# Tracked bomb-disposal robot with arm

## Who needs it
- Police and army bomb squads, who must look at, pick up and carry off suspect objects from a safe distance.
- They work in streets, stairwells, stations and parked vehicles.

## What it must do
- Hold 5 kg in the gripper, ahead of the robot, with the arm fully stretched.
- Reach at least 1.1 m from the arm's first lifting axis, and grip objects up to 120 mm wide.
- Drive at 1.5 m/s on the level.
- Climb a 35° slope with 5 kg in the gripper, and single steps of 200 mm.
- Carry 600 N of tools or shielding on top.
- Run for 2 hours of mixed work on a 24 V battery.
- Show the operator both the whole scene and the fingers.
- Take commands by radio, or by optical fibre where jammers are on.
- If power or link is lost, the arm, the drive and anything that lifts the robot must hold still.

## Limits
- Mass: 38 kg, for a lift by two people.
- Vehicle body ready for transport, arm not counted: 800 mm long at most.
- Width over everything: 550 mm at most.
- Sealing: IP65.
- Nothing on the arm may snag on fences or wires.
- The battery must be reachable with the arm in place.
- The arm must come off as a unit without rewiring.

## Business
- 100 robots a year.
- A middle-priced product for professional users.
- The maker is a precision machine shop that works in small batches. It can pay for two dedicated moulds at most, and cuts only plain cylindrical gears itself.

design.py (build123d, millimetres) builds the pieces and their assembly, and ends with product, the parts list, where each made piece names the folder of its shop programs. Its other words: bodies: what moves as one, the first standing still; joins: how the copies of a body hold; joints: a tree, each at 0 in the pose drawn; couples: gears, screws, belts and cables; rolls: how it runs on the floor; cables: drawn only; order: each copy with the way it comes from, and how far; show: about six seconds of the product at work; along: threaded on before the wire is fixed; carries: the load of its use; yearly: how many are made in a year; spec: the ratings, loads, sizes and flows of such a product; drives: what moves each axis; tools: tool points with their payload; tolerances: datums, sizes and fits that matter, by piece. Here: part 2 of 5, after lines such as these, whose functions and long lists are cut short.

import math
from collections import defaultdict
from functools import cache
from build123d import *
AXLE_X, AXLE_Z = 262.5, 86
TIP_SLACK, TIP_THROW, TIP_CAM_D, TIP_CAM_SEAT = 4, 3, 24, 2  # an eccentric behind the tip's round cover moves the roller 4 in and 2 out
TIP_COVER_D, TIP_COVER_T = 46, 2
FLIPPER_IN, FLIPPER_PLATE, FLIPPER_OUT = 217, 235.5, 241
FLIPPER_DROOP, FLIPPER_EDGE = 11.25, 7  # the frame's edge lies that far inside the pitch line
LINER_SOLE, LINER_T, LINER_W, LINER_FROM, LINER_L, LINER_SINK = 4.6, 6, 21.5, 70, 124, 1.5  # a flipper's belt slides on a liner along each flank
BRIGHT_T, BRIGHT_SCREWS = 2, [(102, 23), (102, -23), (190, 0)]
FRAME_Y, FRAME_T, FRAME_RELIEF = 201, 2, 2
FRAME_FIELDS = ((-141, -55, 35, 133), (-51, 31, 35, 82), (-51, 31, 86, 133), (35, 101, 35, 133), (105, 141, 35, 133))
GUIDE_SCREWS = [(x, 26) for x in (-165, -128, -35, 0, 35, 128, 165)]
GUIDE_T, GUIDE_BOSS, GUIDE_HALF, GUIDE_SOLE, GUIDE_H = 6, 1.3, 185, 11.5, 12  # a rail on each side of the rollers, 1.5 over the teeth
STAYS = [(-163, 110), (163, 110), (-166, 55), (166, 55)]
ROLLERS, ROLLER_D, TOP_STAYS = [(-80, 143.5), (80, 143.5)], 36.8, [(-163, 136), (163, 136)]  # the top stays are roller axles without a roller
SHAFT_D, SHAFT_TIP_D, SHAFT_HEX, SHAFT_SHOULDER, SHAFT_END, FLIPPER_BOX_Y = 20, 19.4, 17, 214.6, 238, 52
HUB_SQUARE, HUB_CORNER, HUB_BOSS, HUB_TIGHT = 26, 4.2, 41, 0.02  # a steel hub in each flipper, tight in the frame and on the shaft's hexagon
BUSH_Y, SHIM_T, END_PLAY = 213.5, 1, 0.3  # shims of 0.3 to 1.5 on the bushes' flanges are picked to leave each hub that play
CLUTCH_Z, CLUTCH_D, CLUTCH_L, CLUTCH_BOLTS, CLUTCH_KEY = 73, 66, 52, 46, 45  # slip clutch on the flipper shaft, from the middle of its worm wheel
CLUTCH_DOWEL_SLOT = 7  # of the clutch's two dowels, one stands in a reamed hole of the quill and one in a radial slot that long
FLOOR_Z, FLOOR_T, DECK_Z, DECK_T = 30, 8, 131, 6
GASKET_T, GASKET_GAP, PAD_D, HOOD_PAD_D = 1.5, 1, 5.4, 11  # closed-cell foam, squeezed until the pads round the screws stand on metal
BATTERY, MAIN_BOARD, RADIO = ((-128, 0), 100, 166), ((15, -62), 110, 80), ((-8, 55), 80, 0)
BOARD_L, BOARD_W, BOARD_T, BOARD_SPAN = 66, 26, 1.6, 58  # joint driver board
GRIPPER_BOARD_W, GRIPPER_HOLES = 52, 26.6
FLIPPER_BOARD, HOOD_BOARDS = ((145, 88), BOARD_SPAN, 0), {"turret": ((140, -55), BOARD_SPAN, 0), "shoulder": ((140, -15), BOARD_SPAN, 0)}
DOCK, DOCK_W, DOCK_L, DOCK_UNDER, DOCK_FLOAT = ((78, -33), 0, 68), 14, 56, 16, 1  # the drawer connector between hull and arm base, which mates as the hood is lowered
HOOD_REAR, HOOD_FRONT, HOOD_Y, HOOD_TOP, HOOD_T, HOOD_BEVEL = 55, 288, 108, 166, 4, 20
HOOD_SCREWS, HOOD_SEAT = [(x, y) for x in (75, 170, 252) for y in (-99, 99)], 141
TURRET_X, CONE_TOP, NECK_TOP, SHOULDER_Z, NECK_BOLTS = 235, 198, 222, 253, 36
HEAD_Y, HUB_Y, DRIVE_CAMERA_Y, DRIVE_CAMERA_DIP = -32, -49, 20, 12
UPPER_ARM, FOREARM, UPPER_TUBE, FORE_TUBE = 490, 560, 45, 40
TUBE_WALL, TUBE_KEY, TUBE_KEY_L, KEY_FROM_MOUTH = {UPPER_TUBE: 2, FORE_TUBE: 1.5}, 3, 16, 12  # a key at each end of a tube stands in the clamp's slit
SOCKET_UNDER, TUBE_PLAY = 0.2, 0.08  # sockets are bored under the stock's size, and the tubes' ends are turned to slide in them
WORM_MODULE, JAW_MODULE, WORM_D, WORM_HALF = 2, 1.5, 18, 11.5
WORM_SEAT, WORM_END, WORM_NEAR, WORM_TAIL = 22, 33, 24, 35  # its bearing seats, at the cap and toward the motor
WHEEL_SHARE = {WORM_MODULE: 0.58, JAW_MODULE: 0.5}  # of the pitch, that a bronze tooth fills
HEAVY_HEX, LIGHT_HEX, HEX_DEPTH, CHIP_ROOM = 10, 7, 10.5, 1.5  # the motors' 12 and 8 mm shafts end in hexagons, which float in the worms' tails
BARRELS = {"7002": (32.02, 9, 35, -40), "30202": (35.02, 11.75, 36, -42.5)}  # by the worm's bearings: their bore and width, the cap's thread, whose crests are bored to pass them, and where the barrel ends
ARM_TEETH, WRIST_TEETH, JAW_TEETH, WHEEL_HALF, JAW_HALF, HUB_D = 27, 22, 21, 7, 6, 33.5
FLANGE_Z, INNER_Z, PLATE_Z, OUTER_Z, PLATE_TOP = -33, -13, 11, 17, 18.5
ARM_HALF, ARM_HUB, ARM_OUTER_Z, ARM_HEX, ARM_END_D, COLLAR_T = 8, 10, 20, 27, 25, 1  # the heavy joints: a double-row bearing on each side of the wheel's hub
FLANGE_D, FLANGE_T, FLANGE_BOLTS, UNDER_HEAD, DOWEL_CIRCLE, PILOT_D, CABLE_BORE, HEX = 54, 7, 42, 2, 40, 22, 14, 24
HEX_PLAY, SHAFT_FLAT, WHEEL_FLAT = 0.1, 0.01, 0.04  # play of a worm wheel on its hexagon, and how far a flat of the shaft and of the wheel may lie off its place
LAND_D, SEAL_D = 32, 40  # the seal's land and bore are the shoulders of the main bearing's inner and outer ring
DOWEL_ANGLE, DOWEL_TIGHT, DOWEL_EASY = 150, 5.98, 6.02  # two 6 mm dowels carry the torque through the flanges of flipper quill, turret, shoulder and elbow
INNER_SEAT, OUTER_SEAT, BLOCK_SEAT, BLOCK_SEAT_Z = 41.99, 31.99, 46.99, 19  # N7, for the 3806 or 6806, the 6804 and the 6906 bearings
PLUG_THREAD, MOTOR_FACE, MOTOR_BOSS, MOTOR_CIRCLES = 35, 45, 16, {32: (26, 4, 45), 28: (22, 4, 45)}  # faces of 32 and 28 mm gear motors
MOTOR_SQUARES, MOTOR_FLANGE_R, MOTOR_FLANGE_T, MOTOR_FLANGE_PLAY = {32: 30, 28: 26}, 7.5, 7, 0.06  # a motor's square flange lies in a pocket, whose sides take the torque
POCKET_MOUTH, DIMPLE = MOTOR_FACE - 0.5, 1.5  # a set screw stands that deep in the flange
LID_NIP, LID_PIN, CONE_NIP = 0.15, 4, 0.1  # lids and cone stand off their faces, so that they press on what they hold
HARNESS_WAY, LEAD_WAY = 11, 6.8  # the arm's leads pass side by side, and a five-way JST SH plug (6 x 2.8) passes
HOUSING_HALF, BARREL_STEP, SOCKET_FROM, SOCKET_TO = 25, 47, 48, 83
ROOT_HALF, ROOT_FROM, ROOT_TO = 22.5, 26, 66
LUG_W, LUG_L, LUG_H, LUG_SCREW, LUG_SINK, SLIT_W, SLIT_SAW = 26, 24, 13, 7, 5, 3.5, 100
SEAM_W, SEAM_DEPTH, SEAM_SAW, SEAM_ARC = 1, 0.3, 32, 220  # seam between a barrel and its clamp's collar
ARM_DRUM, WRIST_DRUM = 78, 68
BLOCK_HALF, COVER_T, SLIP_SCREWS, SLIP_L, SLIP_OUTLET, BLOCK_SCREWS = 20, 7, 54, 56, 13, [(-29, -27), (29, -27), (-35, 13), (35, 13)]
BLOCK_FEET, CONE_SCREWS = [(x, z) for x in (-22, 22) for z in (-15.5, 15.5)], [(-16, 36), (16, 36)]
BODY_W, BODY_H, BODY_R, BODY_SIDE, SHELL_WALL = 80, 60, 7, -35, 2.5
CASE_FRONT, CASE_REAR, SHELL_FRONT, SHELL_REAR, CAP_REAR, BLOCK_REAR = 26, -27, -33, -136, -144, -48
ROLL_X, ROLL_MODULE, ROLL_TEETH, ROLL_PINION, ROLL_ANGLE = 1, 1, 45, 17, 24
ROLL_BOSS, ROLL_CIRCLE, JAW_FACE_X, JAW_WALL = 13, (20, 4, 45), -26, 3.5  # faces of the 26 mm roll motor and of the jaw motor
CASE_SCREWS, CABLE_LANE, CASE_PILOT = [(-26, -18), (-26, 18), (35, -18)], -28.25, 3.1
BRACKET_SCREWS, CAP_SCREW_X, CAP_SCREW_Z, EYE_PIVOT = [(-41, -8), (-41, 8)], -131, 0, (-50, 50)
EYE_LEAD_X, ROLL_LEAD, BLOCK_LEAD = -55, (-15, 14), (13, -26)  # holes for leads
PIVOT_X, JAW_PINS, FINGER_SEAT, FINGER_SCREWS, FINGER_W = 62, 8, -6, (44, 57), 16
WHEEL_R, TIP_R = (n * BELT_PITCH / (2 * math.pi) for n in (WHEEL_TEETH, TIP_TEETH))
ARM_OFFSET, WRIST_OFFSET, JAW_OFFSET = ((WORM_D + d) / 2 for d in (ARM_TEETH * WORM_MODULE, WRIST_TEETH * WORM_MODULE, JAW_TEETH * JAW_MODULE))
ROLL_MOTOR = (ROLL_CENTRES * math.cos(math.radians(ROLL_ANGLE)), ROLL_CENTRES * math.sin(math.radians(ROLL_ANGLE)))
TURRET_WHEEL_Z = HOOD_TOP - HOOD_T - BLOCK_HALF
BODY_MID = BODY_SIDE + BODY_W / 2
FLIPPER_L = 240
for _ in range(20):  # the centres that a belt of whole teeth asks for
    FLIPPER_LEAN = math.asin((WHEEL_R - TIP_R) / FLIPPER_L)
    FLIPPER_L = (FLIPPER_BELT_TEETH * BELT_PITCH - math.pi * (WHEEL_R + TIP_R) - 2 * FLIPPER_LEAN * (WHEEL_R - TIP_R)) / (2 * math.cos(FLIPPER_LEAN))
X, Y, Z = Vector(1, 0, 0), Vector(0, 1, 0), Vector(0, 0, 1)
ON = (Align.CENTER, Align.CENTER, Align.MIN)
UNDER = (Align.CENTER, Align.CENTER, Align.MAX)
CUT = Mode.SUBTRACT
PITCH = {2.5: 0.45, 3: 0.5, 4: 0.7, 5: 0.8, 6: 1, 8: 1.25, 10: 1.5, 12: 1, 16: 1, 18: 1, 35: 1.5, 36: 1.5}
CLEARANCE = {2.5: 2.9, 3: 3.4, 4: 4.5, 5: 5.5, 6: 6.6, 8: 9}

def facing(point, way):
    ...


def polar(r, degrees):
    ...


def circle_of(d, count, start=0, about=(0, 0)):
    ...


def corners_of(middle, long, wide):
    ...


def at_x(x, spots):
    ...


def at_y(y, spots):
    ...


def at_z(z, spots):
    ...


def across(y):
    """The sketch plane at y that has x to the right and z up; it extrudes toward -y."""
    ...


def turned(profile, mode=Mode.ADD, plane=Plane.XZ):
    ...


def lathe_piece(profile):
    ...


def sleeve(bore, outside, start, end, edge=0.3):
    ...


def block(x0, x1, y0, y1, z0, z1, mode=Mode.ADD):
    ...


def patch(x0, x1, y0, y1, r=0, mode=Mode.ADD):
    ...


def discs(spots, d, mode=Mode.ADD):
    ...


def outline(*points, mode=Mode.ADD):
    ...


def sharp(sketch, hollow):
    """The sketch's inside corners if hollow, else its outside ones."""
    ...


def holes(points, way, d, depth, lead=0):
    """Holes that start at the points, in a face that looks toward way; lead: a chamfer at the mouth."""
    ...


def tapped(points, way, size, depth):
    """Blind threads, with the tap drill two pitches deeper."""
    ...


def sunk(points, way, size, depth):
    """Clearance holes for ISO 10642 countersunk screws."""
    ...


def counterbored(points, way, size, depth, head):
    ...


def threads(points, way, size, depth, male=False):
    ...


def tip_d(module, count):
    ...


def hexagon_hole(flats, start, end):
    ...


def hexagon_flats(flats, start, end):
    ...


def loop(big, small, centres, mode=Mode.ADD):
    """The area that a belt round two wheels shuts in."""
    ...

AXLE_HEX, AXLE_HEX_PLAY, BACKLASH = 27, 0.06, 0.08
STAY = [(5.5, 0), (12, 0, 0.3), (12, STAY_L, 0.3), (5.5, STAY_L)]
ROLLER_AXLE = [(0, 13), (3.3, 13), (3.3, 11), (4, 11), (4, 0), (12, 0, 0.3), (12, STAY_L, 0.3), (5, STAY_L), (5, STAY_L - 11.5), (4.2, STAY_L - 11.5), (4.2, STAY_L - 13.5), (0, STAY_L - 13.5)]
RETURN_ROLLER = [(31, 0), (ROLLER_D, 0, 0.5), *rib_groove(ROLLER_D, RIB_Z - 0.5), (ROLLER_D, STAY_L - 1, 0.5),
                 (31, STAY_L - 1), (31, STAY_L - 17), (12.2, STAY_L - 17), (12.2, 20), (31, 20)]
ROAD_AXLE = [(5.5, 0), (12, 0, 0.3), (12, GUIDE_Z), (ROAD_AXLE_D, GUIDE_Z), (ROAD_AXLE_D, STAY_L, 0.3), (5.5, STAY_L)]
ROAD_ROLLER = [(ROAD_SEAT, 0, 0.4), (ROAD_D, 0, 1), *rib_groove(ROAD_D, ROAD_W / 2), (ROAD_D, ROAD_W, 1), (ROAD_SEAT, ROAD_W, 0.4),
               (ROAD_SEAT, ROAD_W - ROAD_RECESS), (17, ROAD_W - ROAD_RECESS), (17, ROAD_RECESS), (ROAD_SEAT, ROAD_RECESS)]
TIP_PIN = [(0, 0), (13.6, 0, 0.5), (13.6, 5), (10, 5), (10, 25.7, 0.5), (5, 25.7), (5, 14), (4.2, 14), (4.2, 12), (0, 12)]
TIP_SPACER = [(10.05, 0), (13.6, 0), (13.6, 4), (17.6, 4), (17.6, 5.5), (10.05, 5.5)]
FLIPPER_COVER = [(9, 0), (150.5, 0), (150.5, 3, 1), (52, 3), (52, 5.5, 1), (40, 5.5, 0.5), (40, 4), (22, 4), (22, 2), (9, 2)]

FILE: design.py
def make_track_frame():
    """x along the robot, y up from the floor, z outward."""
    with BuildPart() as frame:
        with BuildSketch() as plan:
            patch(-200, 200, 19, 152)
            discs([(-AXLE_X, AXLE_Z), (AXLE_X, AXLE_Z)], 165, CUT)
            fillet(sharp(plan.sketch_local, False), 2)
        extrude(amount=FRAME_T)
        with BuildSketch(Plane.XY.offset(FRAME_T)):  # raised fields
            for x0, x1, z0, z1 in FRAME_FIELDS:
                patch(x0, x1, z0, z1, 2)
        extrude(amount=FRAME_RELIEF)
        with BuildSketch():  # hollow behind
            for x0, x1, z0, z1 in FRAME_FIELDS:
                patch(x0 + 3, x1 - 3, z0 + 3, z1 - 3, 9.5)
        extrude(amount=FRAME_RELIEF, mode=CUT)
        holes(at_z(FRAME_T, GUIDE_SCREWS + STAYS + ROLLERS + TOP_STAYS), Z, CLEARANCE[5], FRAME_T)
    return frame.part


def make_track_guide():
    """It keeps the road rollers in their place, and meets the track only where an edge pushes that up between them: x along the robot, y up from the floor, z toward the rollers."""
    with BuildPart() as guide:
        with BuildSketch() as side:
            patch(-GUIDE_HALF, GUIDE_HALF, GUIDE_SOLE, GUIDE_SOLE + GUIDE_H, 5.5)
            discs(GUIDE_SCREWS, 17)
            fillet(sharp(side.sketch_local, True), 5.5)
        extrude(amount=GUIDE_T)
        with BuildSketch(Plane.XY.offset(GUIDE_T)):
            discs(GUIDE_SCREWS, 13)
        extrude(amount=GUIDE_BOSS)
        holes(at_z(0, GUIDE_SCREWS), -Z, 10.1, GUIDE_T + GUIDE_BOSS)
    return guide.part


def make_road_axle():
    return lathe_piece(ROAD_AXLE)


def make_road_roller():
    return lathe_piece(ROAD_ROLLER)


def make_stay():
    return lathe_piece(STAY)


def make_roller_axle():
    return lathe_piece(ROLLER_AXLE)


def make_return_roller():
    return lathe_piece(RETURN_ROLLER)


# ======== Flippers
# The clutch's 140 N m on one flipper press with 140 MPa on the steel of the shaft's hexagon, and with 65 on the frame round the hub
# The shaft's ends are turned down, with a ramp that leads the O-rings on; each end screw clamps a frame's floor on the end face
FLIPPER_SHAFT = [(0, -SHAFT_END), (SHAFT_TIP_D, -SHAFT_END, 1), (SHAFT_TIP_D, -SHAFT_SHOULDER), (SHAFT_D, -BUSH_Y),
                 (SHAFT_D, BUSH_Y), (SHAFT_TIP_D, SHAFT_SHOULDER), (SHAFT_TIP_D, SHAFT_END, 1), (0, SHAFT_END)]
KEY_Z, KEY_FLOOR = CLUTCH_Z + CLUTCH_L / 2 - FLIPPER_BOX_Y, SHAFT_D / 2 - 3.5
HUB_L = SHAFT_END - BUSH_Y - SHIM_T - END_PLAY
TIP_CAM_X = TIP_THROW - TIP_SLACK  # the middle of the eccentric, from the tip roller's
TIP_CAM_AT = (TIP_CAM_X, math.sqrt(TIP_THROW**2 - TIP_CAM_X**2))
LINER_SCREWS = [(x, (FLIPPER_PLATE - FLIPPER_IN) / 2) for x in (-45, 45)]


def make_flipper_shaft():
    """Along z, about its middle."""
    with BuildPart() as shaft:
        turned(FLIPPER_SHAFT)
        for end in (-1, 1):
            hexagon_flats(SHAFT_HEX + HUB_TIGHT, end * SHAFT_SHOULDER, end * SHAFT_END)
            tapped([Z * end * SHAFT_END], Z * end, 8, 16)
            with BuildSketch(Plane.XZ.offset(end * KEY_FLOOR)):  # two keyways to DIN 6885
                with Locations((0, KEY_Z)):
                    SlotOverall(CLUTCH_KEY, 5.98, rotation=90)
            extrude(amount=5 * end, mode=CUT)
    return shaft.part


def make_flipper_hub():
    """z inward from the shaft's end."""
    with BuildPart() as hub:
        with BuildSketch():
            RectangleRounded(HUB_SQUARE + HUB_TIGHT, HUB_SQUARE + HUB_TIGHT, HUB_CORNER + 0.1)
        extrude(amount=HUB_L)
        hexagon_hole(SHAFT_HEX, 0, HUB_L)
    return hub.part


def make_tip_cam():
    """The round cover on the screw that clamps the tip pin; a pin spanner turns it, and with it the eccentric on its back."""
    with BuildPart() as cam:
        Cylinder(TIP_COVER_D / 2, TIP_COVER_T, align=ON)
        with Locations((TIP_THROW, 0)):
            Cylinder(TIP_CAM_D / 2 - 0.05, TIP_CAM_SEAT, align=UNDER)
        holes([(0, 0, TIP_COVER_T)], Z, 5.1, TIP_COVER_T + TIP_CAM_SEAT)
        holes(at_z(TIP_COVER_T, circle_of(17, 2, 90)), Z, 2.5, TIP_COVER_T + TIP_CAM_SEAT)
    return cam.part


def make_tip_spacer():
    return lathe_piece(TIP_SPACER)


def liner_seat(side):
    """The middle of a flank of the flipper's frame: x along it, y inward from the frame's plate, z toward the belt."""
    out, along = Vector(math.sin(FLIPPER_LEAN), side * math.cos(FLIPPER_LEAN)), Vector(math.cos(FLIPPER_LEAN), -side * math.sin(FLIPPER_LEAN))
    middle = out * (WHEEL_R - LINER_SOLE - LINER_T) + along * (LINER_FROM + LINER_L / 2) + Z * (FLIPPER_PLATE - FLIPPER_OUT)
    return Plane(origin=middle, x_dir=along * side, z_dir=out)


def make_flipper_liner():
    """Its screws lie under the depth that may wear away."""
    with BuildPart() as liner:
        block(-LINER_L / 2, LINER_L / 2, 0, LINER_W, 0, LINER_T)
        chamfer(liner.edges().filter_by(Axis.Y).group_by(Axis.Z)[-1], 3.5)
        holes(at_z(LINER_T, LINER_SCREWS), Z, 12.5, LINER_SINK)
        sunk(at_z(LINER_T - LINER_SINK, LINER_SCREWS), Z, 4, LINER_T)
    return liner.part


def make_flipper_frame():
    """x from the axle to the tip, z outward with its outer face at 0."""
    plate, inner, flank = FLIPPER_PLATE - FLIPPER_OUT, FLIPPER_IN - FLIPPER_OUT, LINER_SOLE + LINER_T
    with BuildPart() as frame:
        with BuildSketch():
            loop(WHEEL_R - FLIPPER_EDGE, TIP_R - FLIPPER_EDGE, FLIPPER_L)
        extrude(amount=plate)
        with BuildSketch():  # the liners lie on its flanks
            loop(WHEEL_R - flank, TIP_R - flank, FLIPPER_L)
            patch(-90, 83, -90, 90, mode=CUT)
            patch(FLIPPER_L - 29 - TIP_SLACK, FLIPPER_L + 40, -90, 90, mode=CUT)
        extrude(amount=inner)
        with BuildSketch(Plane.XY.offset(inner)) as pocket:
            outline((108, -34), (184, -18), (184, 18), (108, 34))
            fillet(pocket.vertices(), 7.5)
            patch(89, 125, -17, 17, 7.5)
        extrude(amount=-inner - 2.5, mode=CUT)
        with BuildSketch(Plane.XY.offset(plate)):  # windows under the round cover
            with PolarLocations(46.5, 4, 72, 288):
                Circle(22)
        extrude(amount=-plate, mode=CUT)
        Cylinder(HUB_BOSS / 2, -inner, align=UNDER)
        with BuildSketch(Plane.XY.offset(inner)):  # takes the steel hub
            RectangleRounded(HUB_SQUARE, HUB_SQUARE, HUB_CORNER)
        extrude(amount=SHAFT_END - FLIPPER_IN, mode=CUT)
        holes([(0, 0, 0)], Z, CLEARANCE[8], FLIPPER_OUT - SHAFT_END)
        for wide, turn, deep in ((10.05, 0, plate), (TIP_CAM_D, 90, -TIP_CAM_SEAT)):  # slot for the tip pin, and across it the seat of its eccentric
            with BuildSketch():
                with Locations((FLIPPER_L + TIP_CAM_X, 0)):
                    SlotCenterToCenter(2 * TIP_THROW, wide, turn)
            extrude(amount=deep, mode=CUT)
        tapped(at_z(0, BRIGHT_SCREWS), Z, 4, 7.5)
        tapped(at_z(inner, BRIGHT_SCREWS), -Z, 4, 7.5)
        for seat in map(liner_seat, (-1, 1)):
            tapped([seat.from_local_coords(p) for p in at_z(0, LINER_SCREWS)], seat.z_dir, 4, 9)
    return frame.part


def make_bright_plate():
    with BuildPart() as plate:
        with BuildSketch() as plan:
            outline((86, -40), (213, -14), (213, 14), (86, 40))
            discs([(FLIPPER_L + 1 - TIP_SLACK, 0)], 60, CUT)
            fillet(plan.vertices(), 1)
            discs(BRIGHT_SCREWS, CLEARANCE[4], CUT)
        extrude(amount=BRIGHT_T)
    return plate.part


def make_flipper_cover():
    with BuildPart() as cover:
        turned(FLIPPER_COVER)
        turned(sleeve(54, 144, 0, 1.2, 0), CUT)  # relieved behind
    return cover.part


def make_tip_pin():
    return lathe_piece(TIP_PIN)


# ======== Worm gearing, shared by flippers, turret, arm and jaw
# The worms are hardened and polished, and run in grease on throated wheels of aluminium bronze. Those come from a gear maker, as the shop's hob cuts no throat
# To DIN 3996 the shoulder's 127 N m gives 740 MPa on the flanks and 80 MPa of shear at the root, its peak of 190 N m 905 and 119; CuAl10Fe5Ni5 bears 1050 for 1500 hours, and 128 for good
# At that peak the worm thrusts with 7 kN on a taper roller bearing of 14 kN, and the motor's 18 N m press with 110 MPa on its hexagon and with 40 on the sides of its flange
WORM_PLAY, FLANK = 0.15, math.tan(math.radians(20))
BLOCK_END, JOURNAL = -BARRELS["7002"][3], 14.98  # bearings slide in, and the cap preloads them against a shoulder
MOTOR_FLANGE_X, WORM_ASIDE = MOTOR_FACE - MOTOR_FLANGE_T, 4.7  # the worm goes in beside its place, drops into mesh and is screwed home
WORM_TIP, JAW_TIP = WORM_D + 2 * WORM_MODULE, WORM_D + 2 * JAW_MODULE
JAW_WORM_END = PIVOT_X - JAW_FACE_X - MOTOR_FACE + WORM_TAIL


def tail_bore(flats, end):
    return [(flats - 0.1, end, 0.5), (flats - 0.1, end - HEX_DEPTH - CHIP_ROOM), (0, end - HEX_DEPTH - CHIP_ROOM)]


def cap_nose(thread):
    """Caps and plugs bear only on the worm's bearing: they are screwed in until its play is gone, and set with thread locker."""
    return [(0, 3), (28.5, 3), (28.5, 0), (thread - 3.2, 0, 0.3), (thread - 3.2, 1.4), (thread, 1.4, 0.6 * PITCH[thread])]


def cap_profile(bearings):
    _, width, thread, end = BARRELS[bearings]
    head, neck = 0.4 - end - WORM_SEAT - width, thread - PITCH[thread] - 0.5
    relief = head - 1.8 * PITCH[thread]
    return [*cap_nose(thread), (thread, relief), (neck, relief), (neck, head), (2 * HOUSING_HALF, head), (2 * HOUSING_HALF, head + 4.6, -4.5), (0, head + 4.6)]


WORM_BODY = [(0, -WORM_END), (JOURNAL, -WORM_END, 0.5), (JOURNAL, -WORM_SEAT), (19, -WORM_SEAT), (19, -19.5), (12.8, -19.5), (12.8, -WORM_HALF), (WORM_TIP, -WORM_HALF), (WORM_TIP, WORM_HALF), (12.8, WORM_HALF),
             (12.8, 20.5), (19, 23.6), (19, WORM_NEAR), (JOURNAL, WORM_NEAR), (JOURNAL, WORM_TAIL, 0.5)]
WORM, WRIST_WORM = (WORM_BODY + tail_bore(flats, WORM_TAIL) for flats in (HEAVY_HEX, LIGHT_HEX))
JAW_WORM = [(0, -21.5), (8.01, -21.5, 0.4), (8.01, -17), (14, -17), (14, -WORM_HALF), (JAW_TIP, -WORM_HALF), (JAW_TIP, WORM_HALF), (14, WORM_HALF), (14, 23.8, 0.5), (11.96, 23.8),
            (11.96, JAW_WORM_END, 0.3), *tail_bore(LIGHT_HEX, JAW_WORM_END)]
BARREL_PLUG = [*cap_nose(PLUG_THREAD), (PLUG_THREAD, 8.8, 0.9), (0, 8.8)]
FLANGE_TOP, FLANGE_SEAT = FLANGE_Z + FLANGE_T, FLANGE_Z + UNDER_HEAD
SHAFT_FLANGE = [(CABLE_BORE, FLANGE_Z - 3), (PILOT_D - 0.03, FLANGE_Z - 3, 0.5), (PILOT_D - 0.03, FLANGE_Z), (FLANGE_D, FLANGE_Z, 0.5), (FLANGE_D, FLANGE_TOP, 0.5),
                (LAND_D, FLANGE_TOP), (LAND_D, -ARM_OUTER_Z, 0.2), (30, -ARM_OUTER_Z)]
HOLLOW_SHAFT = [*SHAFT_FLANGE, (30, INNER_Z, 0.5), (27.2, INNER_Z), (27.2, WHEEL_HALF - 0.2, 0.8), (20, WHEEL_HALF - 0.2), (20, OUTER_Z), (19, OUTER_Z), (19, OUTER_Z + 1.3), (20, OUTER_Z + 1.3),
                (20, 19.8, 0.3), (CABLE_BORE, 19.8, 0.5)]


def arm_end(clip, bore):
    """The seat of a bearing's sleeve, with the groove of a DIN 471 ring at clip."""
    return [(30, ARM_HUB - 0.2, 1), (ARM_END_D, ARM_HUB - 0.2), (ARM_END_D, clip), (23.9, clip), (23.9, clip + 1.3), (ARM_END_D, clip + 1.3), (ARM_END_D, clip + 2.8, 0.3), (bore, clip + 2.8, 0.5)]


COLLAR_TOP = ARM_OUTER_Z + COLLAR_T
ARM_SHAFT = [*SHAFT_FLANGE, *arm_end(COLLAR_TOP, CABLE_BORE)]
QUILL = [(20.5, CLUTCH_Z, 0.5), (58, CLUTCH_Z, 0.5), (58, CLUTCH_Z - 7, 0.5), (33, CLUTCH_Z - 7), (33, BLOCK_SEAT_Z), (30, BLOCK_SEAT_Z), *[(d, -z, *c) for d, z, *c in arm_end(ARM_OUTER_Z, 20.5)]]
BEARING_SLEEVE = sleeve(ARM_END_D + 0.02, 30, ARM_HUB, ARM_OUTER_Z)
COLLAR_SLEEVE = [*BEARING_SLEEVE[:2], (30, ARM_OUTER_Z), (33, ARM_OUTER_Z), (33, COLLAR_TOP, 0.2), (ARM_END_D + 0.02, COLLAR_TOP, 0.2)]
FLANGE_DOWELS, NECK_DOWELS, CLUTCH_DOWELS = circle_of(DOWEL_CIRCLE, 2, DOWEL_ANGLE), circle_of(NECK_BOLTS, 2), circle_of(CLUTCH_BOLTS, 2, 90)
ROLL_GEAR = [(HEX, INNER_Z), (HUB_D, INNER_Z), (HUB_D, -3), (tip_d(ROLL_MODULE, ROLL_TEETH), -3), (tip_d(ROLL_MODULE, ROLL_TEETH), WHEEL_HALF), (HEX, WHEEL_HALF)]
ROLL_PINION_BLANK = sleeve(8.03, tip_d(ROLL_MODULE, ROLL_PINION), 0, 10, 0)


def groove_floor(module):
    return math.pi * module * WHEEL_SHARE[module] + WORM_PLAY - 2.5 * module * FLANK


def worm(profile, end, module, flats):
    """Right-hand, one start; at z = 0 the groove faces +x. The motor's shaft sits in the hexagon socket at its end."""
    lead, root, top, floor = math.pi * module, WORM_D / 2 - 1.25 * module, WORM_D / 2 + module + 0.5, groove_floor(module) / 2
    rise, turns = (top - root) * FLANK, math.ceil((WORM_HALF + lead / 2) / lead)
    with BuildPart() as one_turn:
        with BuildLine() as path:
            Helix(lead, lead, WORM_D / 2)
        with BuildSketch(Plane.XZ):
            outline((root, -floor), (top, -floor - rise), (top, floor + rise), (root, floor))
        sweep(path=path.line, is_frenet=True)
    with BuildPart() as thread:
        turned(sleeve(0, WORM_D + 2 * module, -WORM_HALF, WORM_HALF, 0), plane=Plane.YZ)
        for k in range(-turns, turns):
            add(Pos(0, 0, k * lead) * one_turn.part, mode=CUT)
    with BuildPart() as piece:
        turned([p for p in profile if p[0] < WORM_D + 2 * module], plane=Plane.YZ)
        add(thread.part)
        hexagon_hole(flats, end - HEX_DEPTH, end)
    return piece.part


def make_worm():
    return worm(WORM, WORM_TAIL, WORM_MODULE, HEAVY_HEX)


def make_wrist_worm():
    return worm(WRIST_WORM, WORM_TAIL, WORM_MODULE, LIGHT_HEX)


def make_jaw_worm():
    return worm(JAW_WORM, JAW_WORM_END, JAW_MODULE, LIGHT_HEX)


def tooth_gap(module, teeth, z):
    """What the worm's thread sweeps at the height z of its wheel, about +x."""
    pitch, reach = module * teeth / 2, WORM_D / 2 + 1.25 * module
    centres = pitch + WORM_D / 2
    root = centres - math.sqrt(reach**2 - z**2)

    def flank(r, side):
        found = []
        for k in range(-60, 61):
            roll = math.acos(root / r) * k / 60
            depth = centres - r * math.cos(roll)
            thick = math.pi * module * (1 - WHEEL_SHARE[module]) / 2 + (WORM_D / 2 - math.hypot(depth, z)) * FLANK + BACKLASH / 2
            found.append(side * (roll + (module / 2 * math.atan2(z, depth) - r * math.sin(roll)) / pitch) + thick / pitch)
        return (*polar(r, side * math.degrees(max(found))), z)

    left, right = ([flank(root + (pitch + 1.5 * module - root) * share, side) for share in (0.01, 0.1, 0.25, 0.5, 0.75, 1)] for side in (1, -1))
    return Wire([Edge.make_spline([Vector(p) for p in left]), Edge.make_line(left[-1], right[-1]), Edge.make_spline([Vector(p) for p in right[::-1]]), Edge.make_line(right[0], left[0])])


def worm_wheel(module, teeth, half):
    """The rim, throated round its worm; a tooth points along +x."""
    pitch = module * teeth / 2
    gap = Solid.make_loft([tooth_gap(module, teeth, (half + 0.2) * k / 3) for k in range(-3, 4)])
    with BuildSketch(Plane.XZ) as section:
        patch(0, pitch + 1.25 * module, -half, half)
        discs([(pitch + WORM_D / 2, 0)], WORM_D - 2 * module, CUT)
    revolve(section.sketch, Axis.Z)
    add([Rot(0, 0, 360 * (k + 0.5) / teeth) * gap for k in range(teeth)], mode=CUT)


def make_arm_worm_wheel():
    with BuildPart() as wheel:
        worm_wheel(WORM_MODULE, ARM_TEETH, ARM_HALF)
        for s in (-1, 1):  # the encoder's ring lies in one of these recesses
            holes([Z * s * ARM_HALF], Z * s, 43.5, ARM_HALF - WHEEL_HALF)
        Cylinder(HUB_D / 2, 2 * ARM_HUB)
        hexagon_hole(ARM_HEX, -ARM_HUB, ARM_HUB)
    return wheel.part


def make_wrist_worm_wheel():
    with BuildPart() as wheel:
        worm_wheel(WORM_MODULE, WRIST_TEETH, WHEEL_HALF)
        Cylinder(HUB_D / 2, -INNER_Z, align=UNDER)
        hexagon_hole(HEX, INNER_Z, WHEEL_HALF)
    return wheel.part


def motor_flange(motor):
    """The set screw that stands in its dimple presses it against the far side of its pocket; the leads pass its bevelled corner."""
    side = MOTOR_SQUARES[motor] - MOTOR_FLANGE_PLAY
    with BuildPart() as flange:
        with BuildSketch():
            RectangleRounded(side, side, MOTOR_FLANGE_R)
        extrude(amount=MOTOR_FLANGE_T)
        with Locations(facing((*polar(motor / 2 - 0.5, -45), MOTOR_FLANGE_T), (*polar(1, -45), 1))):
            Box(side, side, MOTOR_FLANGE_T, align=ON, mode=CUT)
        holes([Z * MOTOR_FLANGE_T], Z, MOTOR_BOSS, 2.7, 0.4)
        holes([Z * MOTOR_FLANGE_T], Z, 13, MOTOR_FLANGE_T)
        counterbored(at_z(0, circle_of(*MOTOR_CIRCLES[motor])), -Z, 3, MOTOR_FLANGE_T, 3.2)
        holes([(0, -side / 2, MOTOR_FLANGE_T / 2)], -Y, CLEARANCE[4], DIMPLE)
    return flange.part


def make_motor_flange():
    return motor_flange(32)


def make_wrist_motor_flange():
    return motor_flange(28)


def barrel_closure(profile):
    with BuildPart() as cap:
        turned(profile)
        holes(at_z(profile[-1][1], circle_of(22, 2)), Z, 3, 3)  # for a pin spanner
    return cap.part


def make_barrel_cap():
    return barrel_closure(cap_profile("30202"))


def make_wrist_cap():
    return barrel_closure(cap_profile("7002"))


def make_barrel_plug():
    return barrel_closure(BARREL_PLUG)


def make_bearing_sleeve():
    return lathe_piece(BEARING_SLEEVE)


def make_collar_sleeve():
    return lathe_piece(COLLAR_SLEEVE)


def make_flipper_quill():
    """Carries the flippers' worm wheel, clear of their shaft, and drives that through the slip clutch."""
    in_hole, in_slot = CLUTCH_DOWELS
    with BuildPart() as quill:
        turned(QUILL)
        hexagon_flats(ARM_HEX - HEX_PLAY, -ARM_HUB, ARM_HUB)
        holes(at_z(CLUTCH_Z, circle_of(CLUTCH_BOLTS, 6)), Z, CLEARANCE[5], 7)
        holes(at_z(CLUTCH_Z, [in_hole]), Z, DOWEL_EASY, FLANGE_T)
        with BuildSketch(Plane.XY.offset(CLUTCH_Z)):
            with Locations(in_slot):
                SlotOverall(CLUTCH_DOWEL_SLOT, DOWEL_EASY + 0.02, rotation=90)
        extrude(amount=-FLANGE_T, mode=CUT)
    return quill.part


def flanged_shaft(profile, flats, start, end):
    with BuildPart() as shaft:
        turned(profile)
        hexagon_flats(flats - HEX_PLAY, start, end)
        counterbored(at_z(FLANGE_TOP, circle_of(FLANGE_BOLTS, 6)), Z, 5, FLANGE_T, FLANGE_T - UNDER_HEAD)
        holes(at_z(FLANGE_TOP, FLANGE_DOWELS), Z, DOWEL_EASY, FLANGE_T)
    return shaft.part


def make_hollow_shaft():
    return flanged_shaft(HOLLOW_SHAFT, HEX, INNER_Z, WHEEL_HALF)


def make_arm_shaft():
    return flanged_shaft(ARM_SHAFT, ARM_HEX, -ARM_HUB, ARM_HUB)


def thread_depth(bearings):
    _, width, _, end = BARRELS[bearings]
    return 0.2 - end - WORM_SEAT - width


def barrel_bore(offset, bearings, motor, half):
    """The bore for the worm's bearings, from the cap's thread to a shoulder; behind that the pocket of the motor flange, with its set screw."""
    (bore, width, thread, end), side = BARRELS[bearings], MOTOR_SQUARES[motor]
    holes([(end, offset, 0)], -X, bore, WORM_NEAR + width - end)
    holes([(end, offset, 0)], -X, thread, thread_depth(bearings))
    holes([(end, offset, 0)], -X, thread - PITCH[thread], thread_depth(bearings) + 2.3)
    holes([(MOTOR_FACE, offset, 0)], X, side - 1, MOTOR_FACE - WORM_NEAR)
    with BuildSketch(Plane.YZ.offset(MOTOR_FLANGE_X)) as pocket:
        patch(offset - side / 2, offset + side / 2, -side / 2, side / 2, MOTOR_FLANGE_R)
    extrude(pocket.sketch, MOTOR_FLANGE_T, mode=CUT)
    holes([(MOTOR_FLANGE_X + MOTOR_FLANGE_T / 2, offset, half)], Z, 4, half)


def barrel_threads(offset, bearings):
    _, _, thread, end = BARRELS[bearings]
    return threads([(end, offset, 0)], -X, thread, thread_depth(bearings))


def block_plan():
    """Its flank toward the motor is drawn in, 2 clear of the left track motor's head."""
    with BuildSketch() as plan:
        foot = ARM_OFFSET + BLOCK_HALF
        outline((-BLOCK_END, foot), (POCKET_MOUTH, foot), (POCKET_MOUTH, 16), (37, 4), (33, -35), (-33, -35), (-BLOCK_END, 7))
        fillet(plan.vertices().sort_by(Axis.Y)[:2], 6)
        fillet(sharp(plan.sketch_local, True), 12)
    return plan.sketch


def make_worm_block():
    with BuildPart() as piece:
        extrude(block_plan(), BLOCK_HALF, both=True)
        holes([(0, 0, -BLOCK_HALF)], -Z, 60, BLOCK_HALF + PLATE_Z, 0.5)
        holes([(0, 0, PLATE_Z)], -Z, BLOCK_SEAT, BLOCK_SEAT_Z - PLATE_Z, 0.4)
        holes([(0, 0, BLOCK_HALF)], Z, 41, 4)
        barrel_bore(ARM_OFFSET, "7002", 32, BLOCK_HALF)
        holes(at_z(BLOCK_HALF, BLOCK_SCREWS), Z, CLEARANCE[5], 2 * BLOCK_HALF)
        holes([(*BLOCK_LEAD, BLOCK_HALF)], Z, LEAD_WAY, BLOCK_HALF - WHEEL_HALF)  # for the encoder's lead
        tapped(at_z(BLOCK_HALF, circle_of(SLIP_SCREWS, 2, 90)), Z, 3, 4.4)
        tapped(at_y(ARM_OFFSET + BLOCK_HALF, BLOCK_FEET), Y, 4, 9.2)
    return piece.part

def make_worm_block_cover():
    spigot = BLOCK_HALF - PLATE_Z
    with BuildPart() as cover:
        extrude(block_plan(), -COVER_T)
        Cylinder(29.98, spigot, align=ON)
        holes([(0, 0, spigot)], Z, BLOCK_SEAT, BLOCK_SEAT_Z - PLATE_Z, 0.4)
        holes([(0, 0, spigot)], Z, 41, spigot + 4)
        holes([(0, 0, spigot)], Z, 22, spigot + COVER_T)
        holes(at_z(0, BLOCK_SCREWS), Z, 5, COVER_T)
    return cover.part


# ======== Turret
def on_turret(spots):
    """Points of the worm block, which hangs face up with its motor to the rear."""
    return [(TURRET_X - x, y) for x, y in spots]


RING_Z, NECK_D = HOOD_TOP - 1.5, 50  # crossed roller bearing: the cone presses its split outer ring together, and a KM7 nut clamps the inner one
NUT_FROM, NUT_TO = ARM_HUB, RING_Z - 2.1 - TURRET_WHEEL_Z
CONE = [(65, CONE_NIP, 0.5), (95, CONE_NIP), (95, 2, 0.5), (92, 2), (92, 7), (78, CONE_TOP - HOOD_TOP, -3), (62, CONE_TOP - HOOD_TOP, 0.8), (62, 24.5), (57, 24.5), (57, 8.5), (65, 8.5)]
SPINDLE = [(d, z - TURRET_WHEEL_Z, *c) for d, z, *c in [
    (CABLE_BORE, TURRET_WHEEL_Z - 19, 0.5), (ARM_END_D, TURRET_WHEEL_Z - 19, 1), (ARM_END_D, TURRET_WHEEL_Z - 9.8), (30, TURRET_WHEEL_Z - 9.8, 1), (30, TURRET_WHEEL_Z + NUT_FROM), (PLUG_THREAD, TURRET_WHEEL_Z + NUT_FROM, 0.9),
    (PLUG_THREAD, TURRET_WHEEL_Z + NUT_TO), (33, TURRET_WHEEL_Z + NUT_TO), (33, RING_Z + 0.3), (40, RING_Z + 0.3, 0.5), (40, RING_Z + 10), (47, RING_Z + 10), (47, RING_Z + 13), (NECK_D, RING_Z + 13, 1), (NECK_D, NECK_TOP, 0.5), (PILOT_D - 0.03, NECK_TOP),
    (PILOT_D - 0.03, NECK_TOP + 3, 0.5), (CABLE_BORE, NECK_TOP + 3)]]
HUB_T = HEAD_Y - HUB_Y
SHOULDER_HUB = [(CABLE_BORE, -3), (PILOT_D - 0.03, -3, 0.5), (PILOT_D - 0.03, 0), (62, 0, 2), (62, 6), (76, 6, 2), (76, HUB_T, 1), (PILOT_D, HUB_T, 0.5), (PILOT_D, HUB_T - 3.5), (CABLE_BORE, HUB_T - 3.5)]
DRIVE_CAMERA_SCREWS = circle_of(40, 2, 90 - DRIVE_CAMERA_DIP)
HOOD_BOSSES, HOOD_BOSS_Z = [p for unit in (*HOOD_BOARDS.values(), DOCK) for p in corners_of(*unit)], HOOD_TOP - HOOD_T - 6


def make_hood():
    """The deck is z = 0; x and y are the robot's."""
    top = HOOD_TOP - DECK_Z
    with BuildPart() as hood:
        block(HOOD_REAR, HOOD_FRONT, -HOOD_Y, HOOD_Y, 0, top)
        chamfer(hood.edges().group_by(Axis.Z)[-1].filter_by(Axis.X), HOOD_BEVEL)
        chamfer(hood.edges().group_by(Axis.Z)[-1].sort_by(Axis.X)[-1], 6)
        with BuildSketch():  # room for the gasket
            patch(HOOD_REAR, HOOD_FRONT, -HOOD_Y, HOOD_Y)
            discs(HOOD_SCREWS, HOOD_PAD_D, CUT)
        extrude(amount=GASKET_GAP, mode=CUT)
        with BuildSketch():  # hollow underside
            patch(HOOD_REAR + 4, HOOD_FRONT - 6, -86, 86, 10)
        extrude(amount=top - HOOD_T, mode=CUT)
        with BuildSketch():
            for (a, _), (b, _) in zip(HOOD_SCREWS[::2], HOOD_SCREWS[2::2]):
                patch(a + 10, b - 10, -101, 101, 7.5)
        extrude(amount=17, mode=CUT)
        with BuildSketch(Plane.XY.offset(top - HOOD_T)):
            discs(HOOD_BOSSES, 7.6)
        extrude(amount=HOOD_BOSS_Z + HOOD_T - HOOD_TOP)
        tapped(at_z(HOOD_BOSS_Z - DECK_Z, HOOD_BOSSES), -Z, 3, 5.5)
        holes([(TURRET_X, 0, top)], Z, 65, HOOD_TOP - RING_Z)
        holes([(TURRET_X, 0, top)], Z, 57, HOOD_T)
        holes(at_z(top, on_turret(BLOCK_SCREWS)), Z, CLEARANCE[5], HOOD_T)
        sunk(at_z(top - HOOD_T, on_turret(CONE_SCREWS)), -Z, 5, HOOD_T)
        counterbored(at_z(top, HOOD_SCREWS), Z, 5, top, HOOD_TOP - HOOD_SEAT)
    return hood.part


def make_turret_cone():
    with BuildPart() as cone:
        turned(CONE)
        tapped([(-x, y, CONE_NIP) for x, y in BLOCK_SCREWS + CONE_SCREWS], -Z, 5, 9.1)
    return cone.part


def make_turret_spindle():
    with BuildPart() as spindle:
        turned(SPINDLE)
        hexagon_flats(ARM_HEX - HEX_PLAY, -ARM_HUB, ARM_HUB)
        tapped(at_z(NECK_TOP - TURRET_WHEEL_Z, circle_of(NECK_BOLTS, 4, 45)), Z, 5, 11.3)
        holes(at_z(NECK_TOP - TURRET_WHEEL_Z, NECK_DOWELS), Z, DOWEL_TIGHT, 8)
    return spindle.part


def make_turret_head():
    """About the shoulder's axis, over the turret's."""
    base, r = NECK_TOP - SHOULDER_Z, 26
    with BuildPart() as head:
        with BuildSketch(across(DRIVE_CAMERA_Y)):
            Circle(r)
            patch(-r, r, base, 0)
        extrude(amount=DRIVE_CAMERA_Y - HEAD_Y)
        holes([(0, HEAD_Y, 0)], -Y, PILOT_D, 3.5, 0.5)
        holes([(0, HEAD_Y, 0)], -Y, CABLE_BORE, DRIVE_CAMERA_Y - HEAD_Y)
        holes([(0, 0, base)], -Z, PILOT_D, 3.5, 0.5)
        holes([(0, 0, base)], -Z, CABLE_BORE, -base)
        counterbored(at_z(r, circle_of(NECK_BOLTS, 4, 45)), Z, 5, r - base, r - base - 35)
        tapped(at_y(HEAD_Y, circle_of(FLANGE_BOLTS, 6, 30)), -Y, 5, 12.3)
        holes(at_y(HEAD_Y, circle_of(DOWEL_CIRCLE, 2, DOWEL_ANGLE + 30)), -Y, DOWEL_TIGHT, 13.5)
        holes(at_z(base, NECK_DOWELS), -Z, DOWEL_EASY, 8)
        tapped(at_y(DRIVE_CAMERA_Y, DRIVE_CAMERA_SCREWS), Y, 4, 10.2)
    return head.part


def make_shoulder_hub():
    with BuildPart() as hub:
        turned(SHOULDER_HUB)
        holes(at_z(HUB_T, circle_of(FLANGE_BOLTS, 6)), Z, CLEARANCE[5], HUB_T)
        holes(at_z(HUB_T, FLANGE_DOWELS), Z, DOWEL_EASY, HUB_T)
    return hub.part


def make_camera_shield():
    with BuildPart() as shield:
        with BuildSketch():
            RectangleRounded(58, 58, 2)
        extrude(amount=4)
        sunk(at_z(4, circle_of(40, 2, 90)), Z, 4, 4)
    return shield.part


# ======== Arm
ROOT_SLIT = (ROOT_TO, -48.5)  # the middle of the saw that slits the forearm's root down to the socket's floor


def slit_at(offset, tube_d):
    """The middle of the saw that slits a housing's clamp down to the socket's floor."""
    return (BARREL_STEP + 0.2 + SLIT_SAW / 2, offset - tube_d / 2 - 9)


def clamp_socket(offset, tube_d, step, start, end, waist_from, saw):
    """A tube's socket along x, with the slit lug that draws it shut on its -y side."""
    r = tube_d / 2 + 2.5
    with BuildSketch(Plane.YZ.offset(step)) as section:
        discs([(offset, 0)], 2 * r)
        patch(offset - r - LUG_H, offset, -LUG_W / 2, LUG_W / 2)
        fillet(sharp(section.sketch_local, True), 5.5)
    extrude(section.sketch, end - step)
    with BuildSketch() as waist:
        patch(waist_from, end - LUG_L, offset - r - 3.5, offset - r - 40, 5.5)
    extrude(waist.sketch, HOUSING_HALF, both=True, mode=CUT)
    holes([(end, offset, 0)], X, tube_d - SOCKET_UNDER, end - start, 0.6)
    with Locations(saw):
        Cylinder(SLIT_SAW / 2, SLIT_W, mode=CUT)
    spot = (*clamp_screw(offset, tube_d, end), LUG_W / 2)
    holes([spot], Z, 5, LUG_W)
    counterbored([spot], Z, 5, LUG_W / 2, LUG_SINK)


def clamp_screw(offset, tube_d, end):
    return (end - 9, offset - tube_d / 2 - 2.5 - LUG_SCREW)


def tangent(r, point, side):
    """Where a line from the point touches a circle about the origin."""
    return polar(r, math.degrees(math.atan2(point[1], point[0]) + side * math.acos(r / math.hypot(*point))))


def step_d(drum):
    return ARM_DRUM - 16 if drum == ARM_DRUM else WRIST_DRUM - 15


def cable_drilling(drum, offset, tube_d):
    """From under the lid to the motor's room in the socket."""
    return Vector(step_d(drum) / 2 - 4.5, offset - 34, 18.5), Vector(49.5, offset - tube_d / 2 + 10.5, 4.5)


SEAM_X, SEAM_R = SOCKET_TO - LUG_L - SEAM_W, HOUSING_HALF - SEAM_DEPTH + SEAM_SAW / 2


def joint_housing(drum, offset, tube_d, floor, bearings, motor):
    """A drum round the wheel, and beside it the worm's barrel, which runs on into the tube's socket."""
    half, r, nose = HOUSING_HALF, drum / 2, BARRELS[bearings][3]
    toe, heel = (BARREL_STEP, offset - tube_d / 2 - 2.5 - LUG_H), (nose, offset - half - 2)
    with BuildPart() as housing:
        with BuildSketch():
            Circle(r)
            back = [(-r, 0)] if r >= -nose else [tangent(r, heel, 1), heel]
            outline((0, 0), *back, (nose, offset), (BARREL_STEP, offset), toe, tangent(r, toe, -1))
        extrude(amount=half, both=True)
        with BuildSketch(Plane.YZ.offset(nose)):
            discs([(offset, 0)], 2 * half)
        extrude(amount=BARREL_STEP - nose)
        with BuildSketch(Plane.YZ.offset(nose)):
            patch(offset, offset + 30, -30, 30)
            discs([(offset, 0)], 2 * half, CUT)
        extrude(amount=BARREL_STEP - nose, mode=CUT)
        clamp_socket(offset, tube_d, BARREL_STEP, SOCKET_FROM, SOCKET_TO, BARREL_STEP, slit_at(offset, tube_d))
        if drum == ARM_DRUM:
            with BuildSketch(Plane.YZ.offset(SEAM_X)):
                with BuildLine(mode=Mode.PRIVATE) as path:
                    CenterArc((offset, 0), SEAM_R, -SEAM_ARC / 2, SEAM_ARC)
                SlotArc(path.edges()[0], SEAM_SAW)
            extrude(amount=SEAM_W, mode=CUT)
        holes([(SOCKET_TO, offset, 0)], X, tube_d - 2 * TUBE_WALL[tube_d], SOCKET_TO - POCKET_MOUTH)
        barrel_bore(offset, bearings, motor, half)
        holes([(0, 0, half)], Z, step_d(drum), half - PLATE_Z, 0.4)
        holes([(0, 0, half)], Z, step_d(drum) - 2, half - floor)
        holes([(0, 0, floor)], Z, INNER_SEAT, floor - INNER_Z + 7, 0.4)
        holes([(0, 0, INNER_Z)], Z, SEAL_D, half + INNER_Z)
        tapped(at_z(half, circle_of(drum - 8, 4, 45)), Z, 3, 6.5)
        start, end = cable_drilling(drum, offset, tube_d)
        holes([start + (start - end).normalized() * 10], start - end, HARNESS_WAY, (end - start).length + 10)
    return housing.part


def make_joint_housing():
    return joint_housing(ARM_DRUM, ARM_OFFSET, UPPER_TUBE, -PLATE_Z, "30202", 32)


def make_wrist_housing():
    return joint_housing(WRIST_DRUM, WRIST_OFFSET, FORE_TUBE, INNER_Z, "7002", 28)


LID_TOP, LID_T, LID_NOTCH = {ARM_DRUM: 30.2, WRIST_DRUM: 28}, 2, 22.3


def plate_profile(drum):
    d, boss = step_d(drum) - 0.03, ARM_OUTER_Z + 1.5
    seat = [(48, PLATE_TOP), (48, boss), (38, boss), (38, ARM_OUTER_Z), (INNER_SEAT, ARM_OUTER_Z)] if drum == ARM_DRUM else [(28.6, PLATE_TOP), (28.6, OUTER_Z), (OUTER_SEAT, OUTER_Z)]
    return [(seat[-1][0], PLATE_Z, 0.4), (d, PLATE_Z, 0.3), (d, PLATE_TOP), *seat]


def lid_profile(drum):
    d, top, seat, groove = step_d(drum) - 0.06, LID_TOP[drum], HOUSING_HALF + LID_NIP, step_d(drum) - 2.4
    return [(0, top - LID_T), (d - 6, top - LID_T), (d - 6, PLATE_TOP), (d, PLATE_TOP, 0.5), (d, seat - 2.2), (groove, seat - 2.2), (groove, seat), (drum, seat), (drum, top, 0.5), (0, top)]


def notch(at, d, start, end):
    with BuildSketch(Plane.XY.offset(start)) as waste:
        discs([at], d)
    extrude(waste.sketch, end - start, mode=CUT)


def lid_pin(drum):
    """A dowel in the bearing plate stands in a notch of the lid, and keeps the encoder's reader in its place."""
    return (3.5 - step_d(drum) / 2, 0)


def bearing_plate(drum):
    with BuildPart() as plate:
        turned(plate_profile(drum))
        notch((step_d(drum) / 2 + 1.5, 1), 20, PLATE_Z, HOUSING_HALF)
        if drum == ARM_DRUM:  # the cables cross its rim
            block(0, 30, -13, 7, ARM_OUTER_Z, HOUSING_HALF, CUT)
        holes([(*lid_pin(drum), PLATE_TOP)], Z, LID_PIN - 0.02, PLATE_TOP - PLATE_Z)
    return plate.part


def joint_lid(drum):
    with BuildPart() as lid:
        turned(lid_profile(drum))
        notch((step_d(drum) / 2 - 1, 2), 20, PLATE_TOP, LID_NOTCH)
        notch(lid_pin(drum), LID_PIN + 0.04, PLATE_TOP, LID_NOTCH)
        sunk(at_z(LID_TOP[drum], circle_of(drum - 8, 4, 45)), Z, 3, LID_TOP[drum] - HOUSING_HALF)
    return lid.part


def make_bearing_plate():
    return bearing_plate(ARM_DRUM)


def make_wrist_bearing_plate():
    return bearing_plate(WRIST_DRUM)


def make_joint_lid():
    return joint_lid(ARM_DRUM)


def make_wrist_lid():
    return joint_lid(WRIST_DRUM)


UPPER_TUBE_L, FORE_TUBE_L = UPPER_ARM - 2 * SOCKET_FROM, FOREARM - SOCKET_FROM - ROOT_FROM
KEY_FROM_END = SOCKET_TO - SOCKET_FROM - KEY_FROM_MOUTH
TUBE_KEYS = {UPPER_TUBE: (KEY_FROM_END, UPPER_TUBE_L - KEY_FROM_END), FORE_TUBE: (ROOT_TO - ROOT_FROM - KEY_FROM_MOUTH, FORE_TUBE_L - KEY_FROM_END)}


def key_floor(d):
    return d / 2 - 0.6 * TUBE_WALL[d]


def tube_profile(d, length):
    """Each end is turned as far as it lies in its socket."""
    bore, seat = d - 2 * TUBE_WALL[d], d - SOCKET_UNDER - TUBE_PLAY
    first, last = TUBE_KEYS[d][0] + KEY_FROM_MOUTH, TUBE_KEYS[d][1] - KEY_FROM_MOUTH
    return [(bore, 0, 0.3), (seat, 0, 0.5), (seat, first), (d, first + 1), (d, last - 1), (seat, last), (seat, length, 0.5), (bore, length, 0.3)]


def arm_tube(d, length):
    """Its blind keyways to DIN 6885 face -x."""
    with BuildPart() as piece:
        turned(tube_profile(d, length))
        with BuildSketch(Plane.YZ.offset(-key_floor(d))):
            with Locations(*[(0, z) for z in TUBE_KEYS[d]]):
                SlotOverall(TUBE_KEY_L, TUBE_KEY, rotation=90)
        extrude(amount=-TUBE_KEY, mode=CUT)
    return piece.part


def make_upper_tube():
    return arm_tube(UPPER_TUBE, UPPER_TUBE_L)


def make_forearm_tube():
    return arm_tube(FORE_TUBE, FORE_TUBE_L)


def make_forearm_root():
    """x along the forearm, z along the elbow's axis toward the upper arm."""
    r = 26
    with BuildPart() as root:
        with BuildSketch():
            Circle(r)
            patch(0, r + 4, -r, r)
        extrude(amount=r, both=True)
        with BuildSketch(Plane.YZ):
            Circle(r)
            patch(-r, r, 0, ROOT_HALF)
            patch(-r, r, ROOT_HALF, r + 1, mode=CUT)
        extrude(amount=40, both=True, mode=Mode.INTERSECT)
        clamp_socket(0, FORE_TUBE, r + 4, ROOT_FROM, ROOT_TO, 0, ROOT_SLIT)
        holes([(ROOT_TO, 0, 0)], X, 20, ROOT_TO + 8)
        holes([(0, 0, ROOT_HALF)], Z, PILOT_D, 3.5, 0.5)
        holes([(0, 0, ROOT_HALF)], Z, CABLE_BORE, ROOT_HALF)
        tapped(at_z(ROOT_HALF, circle_of(FLANGE_BOLTS, 6)), Z, 5, 9.3)
        holes(at_z(ROOT_HALF, FLANGE_DOWELS), Z, DOWEL_TIGHT, 8.5)
    return root.part


CARRIER_SCREWS, TRAY_Y = [(-9, 3), (9, 3)], -11  # the board lies low in the tube, so that its plugs and their wires stand over it
BOARD_HOLES = [(-BOARD_SPAN / 2, 0), (BOARD_SPAN / 2, 0)]


def make_board_carrier():
    """Printed tray behind a gear motor, z away from it."""
    mid = 6 + BOARD_L / 2
    with BuildPart() as carrier:
        with BuildSketch():
            Circle(13)
            patch(-5, 5, TRAY_Y - 6, 0)
            discs(CARRIER_SCREWS, CLEARANCE[3], CUT)
            discs([(0, 7)], 6, CUT)  # for the motor's lead
        extrude(amount=3)
        block(-5, 5, TRAY_Y - 6, TRAY_Y - 3.5, 0, 6 + BOARD_L)
        with BuildSketch(across(TRAY_Y)):
            discs([(0, mid + x) for x, _ in BOARD_HOLES], 7)
        extrude(amount=4)
        holes([(0, TRAY_Y, mid + x) for x, _ in BOARD_HOLES], Y, 1.7, 6)
    return carrier.part


def make_driver_board():
    with BuildPart() as board:
        with BuildSketch():
            Rectangle(BOARD_L, BOARD_W)
            discs(BOARD_HOLES, 3.2, CUT)
        extrude(amount=BOARD_T)
    return board.part


GRIPPER_BOARD_HOLES = corners_of((0, 0), BOARD_SPAN, GRIPPER_HOLES)


def make_gripper_board():
    with BuildPart() as board:
        with BuildSketch():
            Rectangle(BOARD_L, GRIPPER_BOARD_W)
            discs(GRIPPER_BOARD_HOLES, 3.2, CUT)
        extrude(amount=BOARD_T)
    return board.part


MAIN_L, MAIN_W, MAIN_HOLES = MAIN_BOARD[1] + 10, MAIN_BOARD[2] + 10, corners_of((0, 0), *MAIN_BOARD[1:])


def make_main_board():
    with BuildPart() as board:
        with BuildSketch():
            Rectangle(MAIN_L, MAIN_W)
            discs(MAIN_HOLES, 3.2, CUT)
        extrude(amount=BOARD_T)
    return board.part


# ======== Gripper
def roll_x(z):
    """Where a height of the hollow shaft lies along the gripper."""
    return ROLL_X - z


def body_section(inset=0, mode=Mode.ADD):
    patch(BODY_SIDE + inset, BODY_SIDE + BODY_W - inset, inset - BODY_H / 2, BODY_H / 2 - inset, BODY_R - inset, mode)


def gear_room(play):
    with BuildSketch() as room:
        Circle(24.5 - play)
        discs([ROLL_MOTOR], 29 - 2 * play)
        fillet(sharp(room.sketch_local, True), 4.5 + play)
    add(room.sketch)


def cable_lane(start, end):
    """A slot that the bus and its plugs pass."""
    with BuildSketch(Plane.YZ.offset(start)) as lane:
        patch(CABLE_LANE - 2.8, CABLE_LANE + 2.8, -HARNESS_WAY / 2 - 1.2, HARNESS_WAY / 2 + 1.2, 2.7)
    extrude(lane.sketch, end - start, mode=CUT)


def make_gripper_case():
    with BuildPart() as case:
        with BuildSketch(Plane.YZ.offset(CASE_REAR)):
            body_section()
        extrude(amount=CASE_FRONT - CASE_REAR)
        with BuildSketch(Plane.YZ.offset(CASE_REAR)):
            gear_room(0)
        extrude(amount=roll_x(INNER_Z) - CASE_REAR, mode=CUT)
        holes([(roll_x(INNER_Z), 0, 0)], -X, INNER_SEAT, 7, 0.4)
        holes([(CASE_FRONT, 0, 0)], X, SEAL_D, 6)
        tapped(at_x(CASE_REAR, CASE_SCREWS), -X, 4, 6)
        holes([(0, BODY_SIDE, 0)], -Y, PILOT_D, CASE_PILOT, 0.5)
        holes([(0, BODY_SIDE, 0)], -Y, CABLE_BORE, CABLE_LANE + 2.8 - BODY_SIDE)
        cable_lane(CASE_REAR, 0)
        tapped(at_y(BODY_SIDE, circle_of(FLANGE_BOLTS, 6, 30)), -Y, 5, 9.3)
    return case.part


ROLL_FACE_X = roll_x(PLATE_Z) - 3


def make_motor_block():
    """Closes the gripper's case and holds the jaw and roll motors; only its band shows."""
    front = roll_x(PLATE_Z)
    with BuildPart() as piece:
        with BuildSketch(Plane.YZ.offset(SHELL_FRONT)):
            body_section()
        extrude(amount=CASE_REAR - SHELL_FRONT)
        with BuildSketch(Plane.YZ.offset(CASE_REAR)):
            gear_room(0.03)
        extrude(amount=front - CASE_REAR)
        with BuildSketch(Plane.YZ.offset(BLOCK_REAR)):
            body_section(SHELL_WALL + 0.2)
        extrude(amount=SHELL_FRONT - BLOCK_REAR)
        holes([(front, 0, 0)], X, OUTER_SEAT, OUTER_Z - PLATE_Z, 0.4)
        holes([(front, 0, 0)], X, 29, front - JAW_FACE_X - JAW_WALL)
        holes([(front, 0, 0)], X, MOTOR_BOSS, front - JAW_FACE_X)
        holes(at_x(front, circle_of(*MOTOR_CIRCLES[32])), X, 5.7, front - JAW_FACE_X - JAW_WALL)
        holes(at_x(front, circle_of(*MOTOR_CIRCLES[32])), X, CLEARANCE[3], front - JAW_FACE_X)
        holes([(BLOCK_REAR, 0, 0)], -X, 32.4, JAW_FACE_X - BLOCK_REAR)
        holes([(BLOCK_REAR, *ROLL_MOTOR)], -X, 26.2, ROLL_FACE_X - BLOCK_REAR)
        holes([(front, *ROLL_MOTOR)], X, ROLL_BOSS, 3)
        holes(at_x(front, circle_of(*ROLL_CIRCLE, ROLL_MOTOR)), X, CLEARANCE[3], 3)
        cable_lane(BLOCK_REAR, CASE_REAR)
        holes([(front, *ROLL_LEAD)], X, LEAD_WAY - 0.2, front - BLOCK_REAR)  # for the encoder's lead
        counterbored(at_x(BLOCK_REAR, CASE_SCREWS), -X, 4, CASE_REAR - BLOCK_REAR, SHELL_FRONT - 1 - BLOCK_REAR)
        for s in (-1, 1):
            tapped(at_z(s * (BODY_H / 2 - SHELL_WALL - 0.2), BRACKET_SCREWS), Z * s, 3, 5.6)
    return piece.part


def make_gripper_shell():
    with BuildPart() as shell:
        with BuildSketch(Plane.YZ.offset(SHELL_REAR)):
            body_section()
            body_section(SHELL_WALL, CUT)
        extrude(amount=SHELL_FRONT - SHELL_REAR)
        for s in (-1, 1):
            holes(at_z(s * BODY_H / 2, BRACKET_SCREWS), Z * s, CLEARANCE[3], SHELL_WALL)
            holes([(CAP_SCREW_X, BODY_MID + s * BODY_W / 2, CAP_SCREW_Z)], Y * s, 2.4, SHELL_WALL)
            holes([(EYE_LEAD_X, 0, s * BODY_H / 2)], Z * s, 5, SHELL_WALL)  # for a camera's lead
    return shell.part


CAP_BOARD_X = CAP_REAR + 7  # the board that drives roll and jaw


def make_gripper_cap():
    with BuildPart() as cap:
        with BuildSketch(Plane.YZ.offset(CAP_REAR)):
            body_section()
        extrude(amount=SHELL_REAR - CAP_REAR)
        fillet(cap.edges().group_by(Axis.X)[0], 4)
        with BuildSketch(Plane.YZ.offset(SHELL_REAR)):
            body_section(SHELL_WALL + 0.3)
        extrude(amount=10)
        with BuildSketch(Plane.YZ.offset(CAP_REAR + 3)):
            patch(BODY_MID - 33.5, BODY_MID + 33.5, -26.8, 26.8)
        extrude(amount=30, mode=CUT)
        block(SHELL_REAR, SHELL_REAR + 10, BODY_MID - 33.5, BODY_MID + 33.5, -BODY_H, BODY_H, CUT)
        spots = [(BODY_MID + y, z) for y, z in GRIPPER_BOARD_HOLES]
        with BuildSketch(Plane.YZ.offset(CAP_REAR + 3)):
            discs(spots, 7)
        extrude(amount=CAP_BOARD_X - CAP_REAR - 3)
        holes(at_x(CAP_BOARD_X, spots), X, 1.7, 5.6)
        for s in (-1, 1):
            holes([(CAP_SCREW_X, BODY_MID + s * BODY_W / 2, CAP_SCREW_Z)], Y * s, 1.7, 7)
    return cap.part


EYE_W, BRACKET_T, BRACKET_X, EYE_HIGH = 34, 2.5, (-100, 25), EYE_PIVOT[1] - BODY_H / 2
BRACKET_HOLES = [(BRACKET_SCREWS, CLEARANCE[3]), ([(EYE_LEAD_X, 0)], 5)]


def bracket_cheek():
    """One side of the camera's fork, whose ramps lift a wire over the camera: x along the gripper, y up from the shell."""
    with BuildSketch() as cheek:
        (rear, front), (x, _), top = BRACKET_X, EYE_PIVOT, EYE_HIGH + 18
        outline((rear, 0), (front, 0), (front, 0.5), (x + 36, top), (x - 11, top), (rear, 0.5))
        fillet(cheek.vertices().group_by(Axis.Y)[-1], 5)
        discs([(x, EYE_HIGH)], CLEARANCE[3], CUT)
    return cheek.sketch
